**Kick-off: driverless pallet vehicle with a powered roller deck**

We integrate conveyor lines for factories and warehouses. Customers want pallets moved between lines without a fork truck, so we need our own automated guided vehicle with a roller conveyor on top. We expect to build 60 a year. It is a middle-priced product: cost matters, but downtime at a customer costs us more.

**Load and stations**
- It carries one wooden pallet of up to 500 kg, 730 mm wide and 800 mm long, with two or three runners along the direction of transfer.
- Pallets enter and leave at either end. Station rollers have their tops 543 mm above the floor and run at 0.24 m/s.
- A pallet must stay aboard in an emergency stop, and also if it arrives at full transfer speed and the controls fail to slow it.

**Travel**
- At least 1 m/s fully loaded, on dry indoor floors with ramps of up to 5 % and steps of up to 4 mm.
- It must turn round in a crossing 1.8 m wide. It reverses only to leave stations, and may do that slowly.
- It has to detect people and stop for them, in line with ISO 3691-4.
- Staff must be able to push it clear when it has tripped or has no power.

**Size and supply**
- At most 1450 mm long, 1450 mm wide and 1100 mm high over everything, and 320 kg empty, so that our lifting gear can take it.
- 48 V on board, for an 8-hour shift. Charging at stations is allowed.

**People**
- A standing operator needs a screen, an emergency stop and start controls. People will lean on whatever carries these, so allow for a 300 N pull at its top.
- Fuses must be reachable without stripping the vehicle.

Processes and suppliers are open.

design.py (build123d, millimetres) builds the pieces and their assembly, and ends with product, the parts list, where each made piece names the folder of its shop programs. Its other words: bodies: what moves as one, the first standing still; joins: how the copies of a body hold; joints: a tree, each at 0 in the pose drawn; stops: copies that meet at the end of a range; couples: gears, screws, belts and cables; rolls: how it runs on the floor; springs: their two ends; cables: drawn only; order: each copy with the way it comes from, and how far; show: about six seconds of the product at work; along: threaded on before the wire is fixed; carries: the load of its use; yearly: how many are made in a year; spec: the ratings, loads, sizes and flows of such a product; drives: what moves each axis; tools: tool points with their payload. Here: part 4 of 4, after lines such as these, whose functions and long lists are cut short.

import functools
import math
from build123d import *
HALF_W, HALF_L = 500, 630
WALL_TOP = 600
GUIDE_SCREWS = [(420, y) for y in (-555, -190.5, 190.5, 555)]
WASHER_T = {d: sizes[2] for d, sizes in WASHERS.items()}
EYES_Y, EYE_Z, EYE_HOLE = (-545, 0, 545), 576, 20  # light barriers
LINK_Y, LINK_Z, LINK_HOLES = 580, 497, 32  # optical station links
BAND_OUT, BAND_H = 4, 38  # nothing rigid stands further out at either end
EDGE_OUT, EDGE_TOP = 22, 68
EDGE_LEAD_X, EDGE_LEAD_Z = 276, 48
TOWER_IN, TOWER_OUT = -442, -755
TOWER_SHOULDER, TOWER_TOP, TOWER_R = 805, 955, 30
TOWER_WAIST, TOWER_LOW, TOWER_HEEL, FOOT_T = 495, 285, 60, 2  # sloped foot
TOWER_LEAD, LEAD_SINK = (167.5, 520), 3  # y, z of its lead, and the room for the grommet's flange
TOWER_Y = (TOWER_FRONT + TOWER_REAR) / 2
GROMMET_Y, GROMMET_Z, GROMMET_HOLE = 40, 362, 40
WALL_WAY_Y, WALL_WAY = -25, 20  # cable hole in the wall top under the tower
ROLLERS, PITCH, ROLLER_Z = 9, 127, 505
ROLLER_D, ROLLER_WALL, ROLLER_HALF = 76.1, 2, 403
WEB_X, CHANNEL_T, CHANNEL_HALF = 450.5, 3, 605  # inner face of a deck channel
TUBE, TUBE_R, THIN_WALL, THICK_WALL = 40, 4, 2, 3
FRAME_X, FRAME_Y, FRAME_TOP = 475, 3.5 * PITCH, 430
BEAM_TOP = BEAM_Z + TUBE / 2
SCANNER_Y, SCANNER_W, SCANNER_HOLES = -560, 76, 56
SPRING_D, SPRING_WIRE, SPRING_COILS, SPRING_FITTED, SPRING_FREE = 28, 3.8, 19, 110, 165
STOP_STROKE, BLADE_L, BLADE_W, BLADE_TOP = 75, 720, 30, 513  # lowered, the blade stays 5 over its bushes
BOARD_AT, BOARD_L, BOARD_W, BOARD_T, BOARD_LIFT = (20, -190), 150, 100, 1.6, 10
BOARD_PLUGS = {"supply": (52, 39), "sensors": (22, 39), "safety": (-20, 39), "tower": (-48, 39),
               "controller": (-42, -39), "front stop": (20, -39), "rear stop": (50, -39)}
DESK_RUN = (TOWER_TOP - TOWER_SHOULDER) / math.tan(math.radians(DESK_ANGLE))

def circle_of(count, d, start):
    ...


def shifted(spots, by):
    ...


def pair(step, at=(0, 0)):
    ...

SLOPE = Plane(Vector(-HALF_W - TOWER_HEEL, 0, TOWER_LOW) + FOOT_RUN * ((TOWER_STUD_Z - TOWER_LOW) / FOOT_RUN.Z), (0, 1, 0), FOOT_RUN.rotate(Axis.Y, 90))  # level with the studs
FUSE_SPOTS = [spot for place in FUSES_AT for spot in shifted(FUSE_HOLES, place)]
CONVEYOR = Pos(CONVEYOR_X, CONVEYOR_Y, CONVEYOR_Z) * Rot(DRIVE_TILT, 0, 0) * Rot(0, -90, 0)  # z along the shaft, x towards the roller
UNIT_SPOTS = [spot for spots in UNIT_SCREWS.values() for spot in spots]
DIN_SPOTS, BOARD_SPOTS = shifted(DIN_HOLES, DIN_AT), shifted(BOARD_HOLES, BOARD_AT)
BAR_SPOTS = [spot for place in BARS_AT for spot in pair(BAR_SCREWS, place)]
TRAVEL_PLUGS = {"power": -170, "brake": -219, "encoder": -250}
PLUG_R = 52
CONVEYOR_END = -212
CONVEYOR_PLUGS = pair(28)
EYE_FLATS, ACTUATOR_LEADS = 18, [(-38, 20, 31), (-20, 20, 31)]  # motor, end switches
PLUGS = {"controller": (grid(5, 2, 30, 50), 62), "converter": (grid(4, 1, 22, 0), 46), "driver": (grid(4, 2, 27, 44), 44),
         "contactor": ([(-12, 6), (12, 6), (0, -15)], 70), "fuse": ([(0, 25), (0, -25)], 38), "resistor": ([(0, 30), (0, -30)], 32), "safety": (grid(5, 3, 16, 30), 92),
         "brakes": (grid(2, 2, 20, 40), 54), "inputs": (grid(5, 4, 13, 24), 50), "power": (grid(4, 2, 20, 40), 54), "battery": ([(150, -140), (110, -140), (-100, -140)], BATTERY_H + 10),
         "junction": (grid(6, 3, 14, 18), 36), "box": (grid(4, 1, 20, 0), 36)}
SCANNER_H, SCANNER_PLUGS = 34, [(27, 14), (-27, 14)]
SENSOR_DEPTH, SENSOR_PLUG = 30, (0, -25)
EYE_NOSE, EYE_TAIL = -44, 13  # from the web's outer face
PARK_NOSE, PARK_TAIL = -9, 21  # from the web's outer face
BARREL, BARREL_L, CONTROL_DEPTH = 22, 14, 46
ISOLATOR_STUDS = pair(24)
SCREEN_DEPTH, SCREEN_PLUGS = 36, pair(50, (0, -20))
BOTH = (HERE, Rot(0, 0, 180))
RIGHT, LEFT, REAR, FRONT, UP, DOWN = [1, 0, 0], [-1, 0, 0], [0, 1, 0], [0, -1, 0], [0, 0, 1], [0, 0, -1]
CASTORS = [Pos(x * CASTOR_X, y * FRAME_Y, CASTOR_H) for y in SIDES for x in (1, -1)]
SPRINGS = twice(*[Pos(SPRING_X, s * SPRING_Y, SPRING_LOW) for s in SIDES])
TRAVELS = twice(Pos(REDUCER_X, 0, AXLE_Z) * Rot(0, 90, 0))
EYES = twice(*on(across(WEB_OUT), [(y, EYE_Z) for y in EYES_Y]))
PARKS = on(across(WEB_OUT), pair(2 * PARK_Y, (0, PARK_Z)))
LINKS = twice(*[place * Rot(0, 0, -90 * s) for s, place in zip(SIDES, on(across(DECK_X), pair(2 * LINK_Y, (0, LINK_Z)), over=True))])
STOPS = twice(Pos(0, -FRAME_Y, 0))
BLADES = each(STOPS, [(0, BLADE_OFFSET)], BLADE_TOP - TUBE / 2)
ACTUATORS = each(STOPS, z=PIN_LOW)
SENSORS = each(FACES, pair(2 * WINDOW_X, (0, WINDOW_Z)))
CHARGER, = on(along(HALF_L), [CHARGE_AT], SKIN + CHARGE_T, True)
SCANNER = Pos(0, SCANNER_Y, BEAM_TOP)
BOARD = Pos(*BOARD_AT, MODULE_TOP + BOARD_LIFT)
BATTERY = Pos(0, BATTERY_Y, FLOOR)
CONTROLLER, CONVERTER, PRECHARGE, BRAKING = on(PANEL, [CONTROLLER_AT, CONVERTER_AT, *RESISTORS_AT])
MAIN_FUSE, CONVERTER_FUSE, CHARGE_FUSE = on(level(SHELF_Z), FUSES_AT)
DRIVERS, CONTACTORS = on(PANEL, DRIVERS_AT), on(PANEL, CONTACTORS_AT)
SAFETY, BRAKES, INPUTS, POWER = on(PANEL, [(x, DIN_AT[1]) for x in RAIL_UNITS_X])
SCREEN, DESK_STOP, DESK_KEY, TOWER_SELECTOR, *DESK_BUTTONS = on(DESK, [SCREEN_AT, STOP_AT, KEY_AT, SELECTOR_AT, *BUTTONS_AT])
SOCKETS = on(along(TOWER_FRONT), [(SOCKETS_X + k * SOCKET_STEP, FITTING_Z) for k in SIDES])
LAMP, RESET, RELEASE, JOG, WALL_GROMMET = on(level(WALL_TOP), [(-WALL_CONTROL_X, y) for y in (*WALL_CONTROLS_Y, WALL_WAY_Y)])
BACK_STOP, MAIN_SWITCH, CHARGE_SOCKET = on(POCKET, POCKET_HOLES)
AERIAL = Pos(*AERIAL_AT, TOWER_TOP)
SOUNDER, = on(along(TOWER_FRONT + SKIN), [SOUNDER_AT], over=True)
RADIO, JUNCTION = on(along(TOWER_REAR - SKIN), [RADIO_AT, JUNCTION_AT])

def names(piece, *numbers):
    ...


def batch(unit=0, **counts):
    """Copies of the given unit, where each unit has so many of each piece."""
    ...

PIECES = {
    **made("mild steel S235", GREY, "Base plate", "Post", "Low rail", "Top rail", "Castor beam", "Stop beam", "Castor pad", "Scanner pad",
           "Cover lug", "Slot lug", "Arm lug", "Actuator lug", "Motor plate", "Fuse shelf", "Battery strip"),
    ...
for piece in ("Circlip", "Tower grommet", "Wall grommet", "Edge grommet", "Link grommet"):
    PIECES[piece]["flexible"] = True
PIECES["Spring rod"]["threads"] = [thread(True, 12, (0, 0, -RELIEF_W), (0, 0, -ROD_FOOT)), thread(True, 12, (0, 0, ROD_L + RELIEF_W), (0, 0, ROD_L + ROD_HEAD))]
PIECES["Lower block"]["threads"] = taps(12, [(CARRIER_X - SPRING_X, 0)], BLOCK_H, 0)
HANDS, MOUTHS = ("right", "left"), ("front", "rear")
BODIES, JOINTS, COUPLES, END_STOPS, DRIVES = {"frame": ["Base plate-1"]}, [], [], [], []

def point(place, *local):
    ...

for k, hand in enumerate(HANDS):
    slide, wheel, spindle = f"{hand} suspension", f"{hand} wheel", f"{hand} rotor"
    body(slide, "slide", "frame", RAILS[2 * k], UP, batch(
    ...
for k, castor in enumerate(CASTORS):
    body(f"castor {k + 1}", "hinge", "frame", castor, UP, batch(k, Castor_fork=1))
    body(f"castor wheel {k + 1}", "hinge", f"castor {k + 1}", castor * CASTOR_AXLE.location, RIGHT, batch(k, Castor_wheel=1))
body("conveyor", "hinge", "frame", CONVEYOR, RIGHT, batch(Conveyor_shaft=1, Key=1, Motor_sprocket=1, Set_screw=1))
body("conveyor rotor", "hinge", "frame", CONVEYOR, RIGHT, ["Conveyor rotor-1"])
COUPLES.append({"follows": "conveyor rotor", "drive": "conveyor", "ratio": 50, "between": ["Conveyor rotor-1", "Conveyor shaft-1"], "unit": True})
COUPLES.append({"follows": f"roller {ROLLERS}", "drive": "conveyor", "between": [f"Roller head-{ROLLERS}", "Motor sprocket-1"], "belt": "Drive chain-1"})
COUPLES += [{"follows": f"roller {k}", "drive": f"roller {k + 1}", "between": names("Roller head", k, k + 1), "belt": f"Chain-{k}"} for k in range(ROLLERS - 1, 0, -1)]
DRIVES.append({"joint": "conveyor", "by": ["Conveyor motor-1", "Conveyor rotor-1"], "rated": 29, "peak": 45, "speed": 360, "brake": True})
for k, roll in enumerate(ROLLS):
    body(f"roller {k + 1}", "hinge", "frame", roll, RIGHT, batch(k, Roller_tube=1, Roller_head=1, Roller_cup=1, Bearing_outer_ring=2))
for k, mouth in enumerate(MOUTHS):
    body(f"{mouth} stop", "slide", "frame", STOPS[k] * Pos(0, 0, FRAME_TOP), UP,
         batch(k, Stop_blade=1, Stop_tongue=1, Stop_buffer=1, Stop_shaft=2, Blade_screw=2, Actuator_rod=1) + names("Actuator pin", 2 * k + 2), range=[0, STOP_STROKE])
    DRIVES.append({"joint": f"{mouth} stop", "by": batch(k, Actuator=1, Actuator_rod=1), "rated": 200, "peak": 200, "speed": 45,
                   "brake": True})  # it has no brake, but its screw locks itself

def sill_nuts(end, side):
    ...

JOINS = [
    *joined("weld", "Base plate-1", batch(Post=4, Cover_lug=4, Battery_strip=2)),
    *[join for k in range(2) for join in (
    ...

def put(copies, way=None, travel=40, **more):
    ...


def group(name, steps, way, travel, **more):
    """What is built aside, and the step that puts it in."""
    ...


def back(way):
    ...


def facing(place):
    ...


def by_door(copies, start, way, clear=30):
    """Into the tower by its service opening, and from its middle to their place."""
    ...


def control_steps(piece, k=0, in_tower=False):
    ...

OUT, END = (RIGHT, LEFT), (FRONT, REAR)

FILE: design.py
def frame_steps():
    steps = [put(["Base plate-1"]), put(batch(Post=4, Cover_lug=4, Battery_strip=2), UP)]
    steps += [put(batch(Low_rail=2), UP, 260), put(batch(Castor_beam=2), UP, 260), put(batch(Top_rail=2), UP), put(batch(Stop_beam=2), UP, 60)]
    steps += [put(batch(Castor_pad=4), DOWN, 20), put(batch(Slot_lug=2, Scanner_pad=1), FRONT), put(batch(Actuator_lug=2, Arm_lug=4), UP), put(batch(Motor_plate=1, Fuse_shelf=1), REAR, 120)]
    steps += [put(batch(Tower_stud=2), LEFT), put(batch(Module_pin=2), UP, 20), put(batch(Battery_nut=4), DOWN, 15), put(batch(Battery_sleeve=2), UP, 20), put(batch(Battery_washer=2), UP, 20), put(batch(Battery_screw=2), UP, 20)]
    for k in range(len(CASTORS)):
        steps.append(put(batch(k, Castor_plate=1, Castor_fork=1, Castor_wheel=1), DOWN, 170))
    return steps + [put(batch(Castor_screw=16), DOWN, 30)]


def module_steps():
    steps = [put(["Cross channel-1"]), put(["Upright-1"], RIGHT), put(["Upright-2"], LEFT), put(["Cross channel-2"], FRONT, 80)]
    for k, out in enumerate(OUT):
        steps += [put(batch(k, Profile_rail=2), out), put(batch(k, Rail_screw=6), out), put(batch(k, Carriage=2), UP, 140)]
        steps += [put(batch(k, Carrier=1), out), put(batch(k, Carriage_screw=8), out), put(batch(k, Lower_block=2), DOWN, 60), put(batch(k, Lower_block_screw=4), out)]
        steps += [put(batch(k, Spring_rod=2), UP), put(batch(k, Spring=2), UP, 160), put(batch(k, Upper_block=2, Limit_block=1), UP, 70)]
        steps += [put(batch(k, Upper_block_screw=4, Limit_block_screw=2), back(out), 25), put(batch(k, Rod_washer=2), UP), put(batch(k, Rod_nut=2), UP)]
        steps += [put(batch(k, Travel_reducer=1, Travel_output=1, Output_bearing=2, Output_seal=1, Travel_motor=1, Travel_stator=1, Travel_rotor=1, Travel_brake=1, Travel_encoder=1), out, 280)]
        steps += [put(batch(k, Reducer_screw=8), out), put(batch(k, Wheel_hub=1, Tyre=1), out), put(batch(k, Wheel_screw=6), out)]
    return steps


def electrics_steps():
    return [put(["Electrics plate-1"]), put(batch(Standoff=6, Unit_nut=len(UNIT_SPOTS + DIN_SPOTS)), DOWN, 15), put(["Interface board-1"], UP), put(batch(Board_screw=6), UP),
            put(batch(Controller=1, Converter=1, Servo_driver=2, Conveyor_driver=1, Contactor=3, Precharge_resistor=1, Braking_resistor=1, Mounting_rail=1), UP, 100),
            put(batch(Unit_screw=len(UNIT_SPOTS), Mounting_rail_screw=2), UP, 100), put(batch(Safety_controller=1, Brake_module=1, Input_module=1, Power_terminals=1), UP, 100)]


def conveyor_steps():
    side = facing(CONVEYOR * Rot(0, 90, 0))
    return [put(batch(Conveyor_gearhead=1, Conveyor_shaft=1, Conveyor_motor=1, Conveyor_rotor=1)), put(["Gearhead plate-1"], LEFT, 50), put(batch(Gearhead_washer=4), LEFT),
            put(batch(Gearhead_screw=4), LEFT), put(["Key-1"], side, 10), put(["Motor sprocket-1"], LEFT), put(["Set screw-1"], side, 20)]


def roller_steps(k):
    steps = [put(batch(k, Roller_tube=1)), put(batch(k, Roller_head=1), LEFT), put(batch(k, Roller_cup=1), RIGHT)]
    steps += [put(batch(2 * k + e, Bearing_outer_ring=1, Bearing_inner_ring=1), way) for e, way in enumerate((LEFT, RIGHT))]
    return steps + [put(batch(k, Axle=1), RIGHT, 2 * WEB_X), put(batch(2 * k, Circlip=1), LEFT, 20), put(batch(2 * k + 1, Circlip=1), RIGHT, 20)]


def deck_steps():
    right, left = [[put(batch(k, Deck_channel=1)), put(batch(k, Guide_nut=4), DOWN, 15)] for k in range(2)]
    left.append(put(batch(Tower_nut=2, Reflector=2), RIGHT, 15))
    steps = [put(["Tray-1"]), put(batch(0, Tray_nut=4), LEFT, 10), put(batch(1, Tray_nut=4), RIGHT, 10), put(batch(Shield_nut=10), DOWN, 30)]
    steps += [put(batch(Chain_shield=2), UP), put(batch(Shield_screw=10), UP), *group("left channel", left, LEFT, 80), put(batch(1, Tray_screw=4), LEFT)]
    for k, mouth in enumerate(MOUTHS):
        sill = [put(batch(k, Sill=1)), put(batch(k, Ledge_nut=3), DOWN, 15), *[put(sill_nuts(k, side), back(OUT[side]), 15) for side in range(2)]]
        steps += group(f"{mouth} sill", sill, END[k], 60)
    steps += [put(batch(1, Sill_screw=4), LEFT), *group("right channel", right, RIGHT, 80), put(batch(0, Tray_screw=4, Sill_screw=4), RIGHT)]
    for k in range(ROLLERS):
        steps += [*group(f"roller {k + 1}", roller_steps(k), UP, 150), put(batch(2 * k, Axle_screw=1), LEFT), put(batch(2 * k + 1, Axle_screw=1), RIGHT)]
    steps += [put([chain], in_place="wound") for chain in batch(Chain=ROLLERS - 1)]  # laid round its sprockets and closed by a joining link
    for k, out in enumerate(OUT):
        nuts = batch(k, Barrier_nut=6)
        steps += [put(batch(k, Light_barrier=3), out, 60), put(nuts[0::2], out), put(nuts[1::2], back(out), 60), put(batch(k, Link_grommet=2), out, 15)]
    nuts = batch(Parking_nut=4)
    return steps + [put(batch(Parking_sensor=2), RIGHT), put(nuts[0::2], RIGHT), put(nuts[1::2], LEFT, 20), put(batch(Tower_spacer=2), LEFT)]


def actuator_steps(k):
    """The rod goes up into the stop beam at a slant, and the lower eye then swings onto its lug."""
    inward, slant = Vector(back(END[k])), 15
    swing = {"at": point(STOPS[k], 0, 0, FRAME_TOP - TUBE + THICK_WALL / 2), "axis": OUT[k], "angle": slant}
    path = [[round(v, 2) for v in move] for move in (Vector(0, 0, -28).rotate(Axis((0, 0, 0), OUT[k]), slant), inward * 60)]
    return [put(batch(k, Actuator=1, Actuator_rod=1), turn=swing, path=path), put(batch(2 * k, Actuator_pin=1), path=[[80 * v for v in OUT[k]], [200 * v for v in END[k]]]),
            put(batch(k, Stop_bush=2), UP, 60), put(batch(k, Bush_screw=8), UP)]


def blade_steps(k):
    blade = [put(batch(k, Stop_blade=1)), put(batch(k, Stop_tongue=1), DOWN), put(batch(k, Stop_buffer=1), back(END[k])), put(batch(k, Stop_shaft=2), DOWN, 60), put(batch(k, Blade_screw=2), UP)]
    return [*group(f"{MOUTHS[k]} blade", blade, UP, 240), put(batch(2 * k + 1, Actuator_pin=1), END[k], 200)]


def side_steps(k):
    hand = HANDS[k].capitalize()
    guard = [put(batch(k, Chain_guard=1)), put(batch(k, Station_link=2), back(OUT[k])), put(batch(k, Link_screw=4), OUT[k])]
    cover = [put([f"{hand} skin-1"]), put(batch(k, Corner_cap=2), UP), put([f"{hand} slot liner-1"], back(OUT[k]), 170), put(batch(k, Slot_ceiling=1), back(OUT[k]), 170)]
    if hand == "Left":
        cover += [*control_steps("Lamp"), *control_steps("Reset button"), *control_steps("Selector", 1), *control_steps("Selector", 2), put(["Wall grommet-1"], UP, 10)]
    return [*group(f"{HANDS[k]} guard", guard, UP, 170), *group(f"{HANDS[k]} cover", cover, OUT[k], 180), put(batch(k, Hem_screw=4), DOWN, 20),
            put(batch(k, Guide=1), UP, 60), *[put(batch(k, **{piece: len(GUIDE_SCREWS)}), UP) for piece in ("Guide_sleeve", "Guide_washer", "Guide_screw")]]


def end_steps(k):
    out = END[k]
    cover = group("rear weldment", [put(["Rear cover-1"]), put(["Switch pocket-1"], FRONT)], None, 0) if k else [put(["Upper cover-1"])]
    cover += [put(batch(k, Sensor_stud=4), out, 15)]
    cover += [put(batch(2 * k + s, Depth_sensor=1, Sensor_glass=1), back(out)) for s in range(2)] + [put(batch(k, Sensor_nut=4), back(out), 15)]
    if k:
        plate = [put(["Charge insulator-1"]), put(batch(Charge_bar=2), REAR), *[put(batch(**{piece: 4}), FRONT) for piece in ("Terminal_sleeve", "Terminal_washer", "Terminal_screw")]]
        cover += [put(batch(Insulator_stud=4), REAR, 30), put(batch(Hatch_nut=6), FRONT, 10), *group("charging plate", plate, FRONT, 40), put(batch(Insulator_washer=4), FRONT),
                  put(batch(Insulator_nut=4), FRONT), put(["Edge grommet-2"], REAR, 15), *control_steps("Stop button", 1), *control_steps("Isolator"), *control_steps("Charge socket")]
    bumper = [put(batch(k, Bumper_plate=1)), put(batch(k, Bumper_band=1), UP), put(batch(k, Safety_edge=1), UP, 60)]
    return [*group(f"{MOUTHS[k]} cover", cover, out, 180), put(batch(k, Cover_screw=2) + batch(Slot_screw=2 - 2 * k), out, 170), put(batch(k, Ledge_screw=3), UP),
            *group(f"{MOUTHS[k]} bumper", bumper, out, 250), put(batch(k, Bumper_screw=5), DOWN, 20)]


def tower_steps():
    steps = [put(["Tower foot-1"]), put(batch(Tower_rib=2), LEFT), put(["Tower front-1"], FRONT), put(["Tower rear-1"], REAR)]
    steps += group("hood", [put(["Tower hood-1"]), put(batch(Door_nut=6), RIGHT, 10)], UP, 500)
    for k, (box, place) in enumerate((("Sounder-1", SOUNDER), ("Radio-1", RADIO), ("Junction box-1", JUNCTION))):
        way = facing(place)
        steps += [put(batch(k, Box_stud=2), back(way), 15), by_door([box], point(place), way), by_door(batch(k, Box_nut=2), point(place), way, 50)]
    steps += [put(["Edge grommet-3"], LEFT, 15), put(["Tower edge-1"], LEFT, 280)]
    steps += [put(["Tower grommet-1"], RIGHT, 10), put(batch(Screen=1, Screen_glass=1), facing(SCREEN), 50), by_door(["Screen clamp-1"], point(SCREEN), back(facing(SCREEN)), 45)]
    for piece, k in (("Stop button", 0), ("Key switch", 0), ("Start button", 0), ("Start button", 1), ("Selector", 0), ("Service socket", 0), ("Service socket", 1), ("Aerial", 0)):
        steps += control_steps(piece, k, True)
    return steps


ORDER = [
    *frame_steps(),
    *group("drive module", module_steps(), UP, 450), put(batch(Module_bolt=8), DOWN, 25), put(batch(Module_washer=8), UP, 25), put(batch(Module_nut=8), UP, 25),
    put(batch(Arm_shim=4), UP), *[put(batch(k, **{piece: 2}), END[k]) for k in range(2) for piece in ("Arm_washer", "Arm_screw")],
    put(["Battery-1"], REAR, 390), put(batch(1, Battery_washer=2), UP, 20), put(batch(1, Battery_screw=2), UP, 20),
    put(batch(Main_fuse=1, Converter_fuse=1, Charge_fuse=1), UP), put(batch(Fuse_screw=len(FUSE_SPOTS)), UP),
    *group("electrics", electrics_steps(), UP, 250), put(batch(Plate_screw=4), UP),
    *group("scanner", [put(["Scanner bracket-1"]), put(batch(Scanner=1, Scanner_hood=1), UP), put(batch(Scanner_screw=4), DOWN)], FRONT, 180),
    put(batch(Bracket_washer=2), FRONT), put(batch(Bracket_screw=2), FRONT),
    *group("conveyor drive", conveyor_steps(), LEFT, 330), put(batch(Tension_washer=4), RIGHT), put(batch(Tension_screw=4), RIGHT),
    *actuator_steps(0), *actuator_steps(1),
    *group("deck", deck_steps(), UP, 200), put(batch(Deck_bolt=8), UP, 70),
    *[put(batch(k, Deck_nut=4), path=[[0, 0, -60], [60 * out[0], 0, 0]]) for k, out in enumerate(OUT)], put(["Drive chain-1"], in_place="wound"),
    *blade_steps(0), *blade_steps(1), put(batch(Stud_spacer=2), LEFT), *side_steps(0), *side_steps(1),
    put(["Lower cover-1"], path=[[0, 0, 60], [0, -180, 0]]), put(["Edge grommet-1"], FRONT, 15), *end_steps(0), *end_steps(1), put(["Fuse hatch-1"], REAR), put(batch(Hatch_screw=6), REAR),
    *group("tower", tower_steps(), None, 0, path=[[-17, 0, 0], [0, 0, 350]]),  # it hangs on the two studs while it is screwed on
    put(batch(Tower_washer=4), LEFT, 280), put(batch(Tower_screw=2, Stud_nut=2), LEFT, 280), put(batch(Hole_plug=2), facing(SLOPE.location), 15),
    put(["Tower door-1"], LEFT), put(batch(Door_screw=6), LEFT),
]

# ---------------------------------------------------------------- Wiring
# 48 V rail: battery (40 Ah, 80 A, 150 A for 10 s) - fuse 80 A - isolator - contactors 1 and 2 - power terminals, in 16 mm2 cores; 48 A with everything at its rating, 109 A peak.
#   Contactor 1 closes first, and a 22 ohm resistor across contactor 2 charges the drivers' capacitors with 2.2 A; contactor 2 follows 0.4 s later.
#   Each travel motor (19 A, 48 A peak) and its encoder: a servo driver (20 A, 60 A peak). The right driver's chopper puts what the battery can't take of a stop's 620 J into a 2 ohm resistor.
#   Conveyor motor (5 A, 8 A peak), its brake and Hall sensors: the conveyor driver (8 A, 16 A peak), by two cables.
#   Charging bars (20 A): plus through contactor 3, which the controller closes, and a 30 A fuse to the main fuse; minus to the power terminals.
#   The charge socket reaches that 30 A fuse past contactor 3, so a hand charger wakes a flat pack. The three fuses lie behind the rear hatch.
# 24 V rail: converter (10 A, 15 A for 3 s; 9.4 A with everything running), fed through a 10 A fuse ahead of the contactors and turned off by the key switch - interface board, with a self-resetting fuse in each branch.
#   Controller 1.5 A; its CAN cable carries the drivers' logic supply, a second one reads the battery's BMS and a third the input module.
#   Stop actuators 2 A each, 6 A as they start, 0.2 s apart: two reversing relays each on the board, switched by controller outputs and fed through the safety controller's relay output.
#   Light barriers, parking sensors, station links and depth sensors, 1 A in all, and the up and down switches of both actuators: the input module, 17 of 24 inputs; 4 of its 8 outputs send through the station links.
#   Screen and radio 0.6 A: one cable to the tower's junction box, and Ethernet from the controller. Lamp and sounder: a transistor and a cable each.
#   Start buttons, mode and jog selectors and service sockets: the junction box, and one multicore to the controller.
# Safety controller, 2 A with its loads. In: both stop buttons, each edge on its own evaluator, the scanner, the reset button, both encoders and the contactors' mirror contacts.
#   Out: safe torque off to each driver, both travel brakes (0.45 A each, through the brake module), the coils of contactors 1 and 2, the stops' feed and the scanner's field.
#   A stop button or an edge takes away torque, brake current and contactors at once, until reset: 780 kg stop from 1.26 m/s in 0.52 m.
#   The scanner takes away the travel drives' torque and brake current alone, and gives them back 2 s after its field is clear. The field follows the measured speed, up to 1.5 m ahead of the bumper.
#   Docking, with the field drawn in, and reversing are held to 0.08 m/s, and so are the rear corners and the tower in a turn: at most 8.4 mm down a ramp, within the edges' 10 mm of overtravel. The conveyor runs while docked.
#   The brake release springs back when let go. While held it asks for torque off and feeds the brake module from the tower's 24 V, or from a 24 V pack at a service socket, so the vehicle can be pushed.
# No fan: the aluminium plate cools drivers and resistors.
# Every lead ends in a plug or lug and is tied to the frame in a bundle, with a service loop at each cover; ties and loops are left out

BEND = 3.5  # radius of a cable's corners, in diameters
INSIDE_X = 440  # where leads from the side walls run along the frame
RED, DARK, ORANGE, PALE, GREEN, YELLOW = "red rubber", "black rubber", "orange rubber", "grey rubber", "green rubber", "yellow rubber"


def course(d, corners):
    """Points and headings along straight runs with rounded corners."""
    points = [Vector(corner) for corner in corners]
    ways = [(b - a).normalized() for a, b in zip(points, points[1:])]
    marks = [(points[0], ways[0])]
    for corner, a, b in zip(points[1:], ways, ways[1:]):
        cut = BEND * d * math.tan(math.radians(a.get_angle(b)) / 2)
        marks += [(corner - a * cut, a), (corner + b * cut, b)]
    return [[[round(v, 2) for v in spot], [round(v, 4) for v in way]] for spot, way in marks + [(points[-1], ways[-1])]]


def cable(d, finish, *corners):
    return {"d": d, "finish": finish, "through": [["frame", *mark] for mark in course(d, corners)]}


def plug(place, kind, k):
    spots, top = PLUGS[kind]
    return point(place, *spots[k], top)


def board_plug(name, aside=0):
    x, y = BOARD_PLUGS[name]
    return point(BOARD, x + aside, y, BOARD_T)


def drop(end, z):
    """The last two corners of a cable that comes down to a plug from height z."""
    return [[*end[:2], z], end]


def bridge(d, finish, start, end, z):
    """From plug to plug at height z, square to the frame where there is room for the corner."""
    room = min(abs(end[0] - start[0]), abs(end[1] - start[1])) > 2 * BEND * d + 1
    return cable(d, finish, *drop(start, z)[::-1], *[[start[0], end[1], z]] * room, *drop(end, z))


def arrive(d, finish, corners, end):
    """A cable whose last given corner leads along y, then across and down to a plug."""
    x, _, z = corners[-1]
    room = abs(end[0] - x) > 2 * BEND * d + 1
    return cable(d, finish, *corners, *[[x, end[1], z]] * room, *drop(end, z))


def lead_out(place, spot, z, length):
    """A plug on a unit's face, and the corner straight out from it."""
    return [point(place, *spot, z), point(place, *spot, z + length)]


def power_cables():
    fuse_out, (a, b, c) = plug(MAIN_FUSE, "fuse", 1), CONTACTORS
    switch_in, switch_out = [point(MAIN_SWITCH, *spot, -CONTROL_DEPTH) for spot in ISOLATOR_STUDS]
    bar_plus, bar_minus = [point(CHARGER, *spot, -6 - WASHER_T[6]) for spot in (BAR_SPOTS[1], BAR_SPOTS[3])]
    socket_plus, socket_minus = [point(CHARGE_SOCKET, *spot, -CONTROL_DEPTH) for spot in pair(14)]
    converter_in, converter_out = [plug(CONVERTER_FUSE, "fuse", k) for k in range(2)]
    forward = lambda start, z: [start, [start[0], 300, start[2]], [start[0], 220, z]]  # between the rear beams, and up over the electrics plate
    return [
        bridge(8, RED, plug(BATTERY, "battery", 0), plug(MAIN_FUSE, "fuse", 0), 275),
        cable(8, RED, *drop(fuse_out, switch_in[2])[::-1], [switch_in[0], fuse_out[1], switch_in[2]], switch_in),
        arrive(8, RED, forward(switch_out, 335), plug(a, "contactor", 1)),
        bridge(8, RED, plug(a, "contactor", 0), plug(b, "contactor", 0), 318),
        bridge(8, RED, plug(b, "contactor", 1), plug(POWER, "power", 7), 330),
        bridge(8, DARK, plug(BATTERY, "battery", 1), plug(POWER, "power", 6), 342),
        *[bridge(4, RED, plug(PRECHARGE, "resistor", k), plug(b, "contactor", 1 - k), z) for k, z in enumerate((305, 345))],
        *[bridge(5, DARK, plug(BRAKING, "resistor", k), plug(DRIVERS[0], "driver", 6 + k), z) for k, z in enumerate((292, 282))],
        arrive(5, RED, forward(bar_plus, 345), plug(c, "contactor", 0)),
        arrive(5, DARK, forward(bar_minus, 305), plug(POWER, "power", 5)),
        arrive(5, RED, forward(socket_plus, 356), plug(c, "contactor", 1)),
        arrive(5, DARK, forward(socket_minus, 305), plug(POWER, "power", 0)),
        bridge(5, RED, plug(c, "contactor", 1), plug(CHARGE_FUSE, "fuse", 0), 310),
        bridge(5, RED, plug(CHARGE_FUSE, "fuse", 1), fuse_out, 255),
        arrive(7, RED, [switch_out, [switch_out[0], 490, switch_out[2]], [converter_in[0], 490, switch_out[2]]], converter_in),
        arrive(4, RED, [*drop(converter_out, 280)[::-1], *forward([-70, converter_out[1], 280], 350)], plug(CONVERTER, "converter", 3)),
        bridge(4, DARK, plug(POWER, "power", 4), plug(CONVERTER, "converter", 2), 356),
        *[bridge(9, DARK, plug(POWER, "power", k), plug(driver, "driver", 1), z) for k, driver, z in zip((3, 1, 2), DRIVERS, (335, 325, 315))],
        bridge(6, DARK, plug(CONVERTER, "converter", 0), board_plug("supply"), 295),
    ]


def motor_cables():
    cables = []
    for hand, driver, travel, (power, brake, encoder) in zip(HANDS, DRIVERS, TRAVELS, ((3, 1, 4), (0, 0, 7))):
        starts = plug(driver, "driver", power), plug(BRAKES, "brakes", brake), plug(driver, "driver", encoder)
        for z, start, d, finish in zip(TRAVEL_PLUGS.values(), starts, (9, 5, 5), (ORANGE, DARK, GREEN)):  # each hangs in a free loop
            marks = course(d, [*drop(start, 300)[::-1], *drop(point(travel, -PLUG_R, 0, z), 300)])
            cables.append({"d": d, "finish": finish, "through": [["frame", *mark] for mark in marks[:2]] + [[f"{hand} suspension", *mark] for mark in marks[-2:]]})
    for spot, k, d, finish, reach in zip(CONVEYOR_PLUGS, (7, 4), (7, 5), (ORANGE, GREEN), (60, 45)):
        cables.append(arrive(d, finish, lead_out(CONVEYOR, spot, CONVEYOR_END, -reach), plug(DRIVERS[2], "driver", k)))
    for mouth, place, k in zip(MOUTHS, ACTUATORS, (2, 19)):
        for (x, y, z), d, finish, rise, end in zip(ACTUATOR_LEADS, (5, 4), (DARK, PALE), (140, 150), (board_plug(f"{mouth} stop"), plug(INPUTS, "inputs", k))):
            cables.append(arrive(d, finish, [point(place, x, y, z), point(place, x, y + 50, z), point(place, x, y + 50, rise)], end))
    return cables


def control_cables():
    port, safe = lambda k: plug(CONTROLLER, "controller", k), lambda k: plug(SAFETY, "safety", k)
    return [
        bridge(7, PALE, board_plug("controller"), port(4), 310),
        bridge(5, PALE, port(8), plug(DRIVERS[1], "driver", 2), 305),
        bridge(5, PALE, plug(DRIVERS[1], "driver", 3), plug(DRIVERS[2], "driver", 0), 285),
        bridge(5, PALE, plug(DRIVERS[2], "driver", 3), plug(DRIVERS[0], "driver", 0), 285),
        bridge(5, PALE, plug(BATTERY, "battery", 2), port(9), 350),
        bridge(4, DARK, port(3), plug(CONTACTORS[2], "contactor", 2), 368),
        bridge(5, PALE, plug(INPUTS, "inputs", 0), port(7), 340),
        bridge(5, DARK, board_plug("sensors"), plug(INPUTS, "inputs", 4), 362),
        bridge(5, DARK, board_plug("safety"), safe(2), 374),
        bridge(5, PALE, safe(1), port(5), 335),
        bridge(4, YELLOW, safe(8), plug(BRAKES, "brakes", 2), 330),
        *[bridge(5, YELLOW, safe(k), plug(contactor, "contactor", 2), z) for k, contactor, z in zip((9, 13), CONTACTORS, (380, 386))],  # coil and mirror contact
        *[bridge(6, YELLOW, safe(k), plug(driver, "driver", n), z) for k, driver, n, z in zip((7, 4, 6), DRIVERS, (5, 6, 5), (394, 334, 402))],  # safe torque off, and the encoder's signal
    ]


def sensor_cables():
    terminals = iter(plug(INPUTS, "inputs", k) for k in (3, 9, 18, 15, 10, 5, 8, 14, 7, 13, 16, 6, 1, 12, 17, 11))
    down_at, cables = LINK_Y - 8, []
    for k, place in enumerate(EYES):  # down behind the deck channel, round the top rail's end and in under the stop beam
        tail, (x, y, _) = lead_out(place, (0, 0), EYE_TAIL, 16)
        turn, z = math.copysign(LINK_Y + 6, y) if y else down_at, 352 + 5 * (k % 3)
        run = [[x, turn, EYE_Z]] if y else [[x, y, 520], [x, turn, 520]]
        cables.append(arrive(4, DARK, [tail, [x, y, EYE_Z], *run, [x, turn, z], [math.copysign(INSIDE_X, x), turn, z]], next(terminals)))
    for place in PARKS:
        tail, (x, y, z) = lead_out(place, (0, 0), PARK_TAIL, 16)
        turn = math.copysign(down_at, y)
        cables.append(arrive(4, DARK, [tail, [x, y, z], [x, turn, z], [x, turn, 347], [INSIDE_X, turn, 347]], next(terminals)))
    for k, place in enumerate(LINKS):
        tail, (x, y, _) = lead_out(place, (0, 0), 0, -74)
        cables.append(arrive(4, DARK, [tail, [x, y, LINK_Z], [x, y, 368 + 5 * (k % 2)], [math.copysign(INSIDE_X, x), y, 368 + 5 * (k % 2)]], next(terminals)))
    for place in SENSORS:  # in between the stop's shaft and its actuator
        tail, corner = lead_out(place, SENSOR_PLUG, -SENSOR_DEPTH, -15)
        cables.append(arrive(4, DARK, [tail, corner, [math.copysign(90, tail[0]), *corner[1:]]], next(terminals)))
    for (x, z), finish, end in zip(SCANNER_PLUGS, (YELLOW, GREEN), (plug(SAFETY, "safety", 0), plug(CONTROLLER, "controller", 2))):
        start = point(SCANNER, x, SCANNER_W / 2 + 12, z)
        cables.append(arrive(6, finish, [start, [x, -330, start[2]], [x, -330, 345]], end))
    for turn, k in zip(BOTH, (3, 10)):
        corners = [(-HALF_L - BAND_OUT, EDGE_LEAD_Z), (40 - HALF_L, EDGE_LEAD_Z), (40 - HALF_L, BEAM_TOP + 13), (-290, BEAM_TOP + 13), (-290, 340)]
        cables.append(arrive(4, YELLOW, [point(turn, EDGE_LEAD_X, y, z) for y, z in corners], plug(SAFETY, "safety", k)))
    tail, corner = lead_out(BACK_STOP, (0, 0), -CONTROL_DEPTH, -40)
    return cables + [arrive(5, YELLOW, [tail, corner, [*corner[:2], 350]], plug(SAFETY, "safety", 11))]


def tower_cables():
    terminal = lambda k, length=60: lead_out(JUNCTION, PLUGS["junction"][0][k], PLUGS["junction"][1], length)[::-1]
    port = lambda place, k: lead_out(place, PLUGS["box"][0][k], PLUGS["box"][1], 50)
    behind = lambda place: lead_out(place, (0, 0), -CONTROL_DEPTH, -25)
    trunk = ((4, PALE, board_plug("tower", 4), terminal(0, 80)), (6, YELLOW, plug(SAFETY, "safety", 5), terminal(1, 80)), (6, PALE, plug(CONTROLLER, "controller", 1), terminal(2, 80)),
             (4, DARK, plug(BRAKES, "brakes", 3), terminal(3, 80)), (4, PALE, plug(CONVERTER, "converter", 1), terminal(4, 80)),
             (6, GREEN, plug(CONTROLLER, "controller", 6), port(RADIO, 3)[::-1]), (4, DARK, board_plug("tower"), port(SOUNDER, 1)[::-1]))
    cables = []
    for (d, finish, start, end), (y, z) in zip(trunk, shifted(circle_of(len(trunk), 20, 15), (GROMMET_Y, GROMMET_Z))):
        rise = [[-HALF_W - 40, y, z], [-HALF_W - 40, y, TOWER_WAIST]]
        cables.append(cable(d, finish, *drop(start, z)[::-1], [start[0], y, z], *rise, *end))
    for place, k, dx in ((RESET, 17, 4.5), (RELEASE, 11, 0), (JOG, 5, -4.5)):  # along the wall and up through its top
        tail, (x, y, z) = lead_out(place, (dx, 0), -CONTROL_DEPTH, -20)
        cables.append(cable(4, DARK, tail, [x, y, z], [x, WALL_WAY_Y, z], [x, WALL_WAY_Y, WALL_TOP + 50], *terminal(k)))
    tail, (x, y, z) = lead_out(LAMP, (-10, 0), -CONTROL_DEPTH, -34)
    cables.append(arrive(4, DARK, [tail, [x, y, z], [x, 14 - LINK_Y, z], [x, 14 - LINK_Y, 378], [-INSIDE_X, 14 - LINK_Y, 378]], board_plug("tower", -4)))
    for place, k in zip((DESK_STOP, DESK_KEY, *DESK_BUTTONS, TOWER_SELECTOR, *SOCKETS), (15, 16, 10, 9, 7, 6, 8)):
        cables.append(cable(5, YELLOW if place is DESK_STOP else DARK, *behind(place), *terminal(k, 90)))
    corner, end = terminal(12)  # the tower's contact edge, beside the other leads
    cables.append(cable(4, YELLOW, [TOWER_OUT - LEAD_SINK, *TOWER_LEAD], [TOWER_OUT + 65, *TOWER_LEAD], [TOWER_OUT + 65, *corner[1:]], corner, end))
    screen_power, screen_data = [lead_out(SCREEN, spot, -SCREEN_DEPTH, -35) for spot in SCREEN_PLUGS]
    return cables + [cable(5, DARK, *screen_power, *terminal(14, 90)), cable(6, GREEN, *screen_data, *port(RADIO, 2)[::-1]),
                     cable(4, DARK, *port(RADIO, 1), *terminal(13, 50)), cable(3, DARK, *behind(AERIAL), *port(RADIO, 0)[::-1])]


CABLES = power_cables() + motor_cables() + control_cables() + sensor_cables() + tower_cables()

product = {
    "name": "Roller conveyor AGV",
    "yearly": 60,
    "pieces": PIECES,
    "bodies": BODIES,
    "joins": JOINS,
    "joints": JOINTS,
    "stops": END_STOPS,
    "couples": COUPLES,
    "drives": DRIVES,
    "springs": [{"copy": f"Spring-{k + 1}", "from": [f"{HANDS[k // 2]} suspension", point(place)], "to": ["frame", point(place, 0, 0, SPRING_FITTED)]} for k, place in enumerate(SPRINGS)],
    "rolls": {"along": FRONT, "wheels": [[f"{hand} wheel", f"Tyre-{k + 1}"] for k, hand in enumerate(HANDS)] + [[f"castor wheel {k}", f"Castor wheel-{k}"] for k in range(1, 5)]},
    "tools": [{"on": "Axle-5", "at": [0, 0, ROLLER_Z + ROLLER_D / 2], "payload_kg": 500}],
    "carries": [{"on": names("Roller tube", *range(2, ROLLERS)), "newtons": 5000}],
    "cables": CABLES,
    "order": ORDER,
    "show": [{"move": {"front stop": STOP_STROKE, "rear stop": STOP_STROKE}, "seconds": 1.7},
             {"move": {"roll": 500}, "seconds": 1.8},
             {"light": True, "seconds": 0.3},
             {"move": {"front stop": 0}, "seconds": 1.7},
             {"move": {"conveyor": 540}, "seconds": 1.5, "steady": True},
             {"move": {"roll": 420}, "seconds": 0.9}],
    "spec": {"grams": 250000, "size": [HALF_W + 2 * EDGE_OUT - TOWER_OUT, 2 * (HALF_L + EDGE_OUT), None], "volts": 48, "run_hours": 8,
             "loads": [{"on": "Stop blade-1", "newtons": 4800, "way": FRONT, "at": point(BLADES[0], 0, 0, STOP_STROKE)},  # 500 kg that strike the raised blade at full conveyor speed
                       {"on": "Tower hood-1", "newtons": 300, "way": LEFT, "at": [round(TOWER_IN - DESK_RUN), TOWER_Y, TOWER_TOP]}]},  # a pull at the tower's top
}
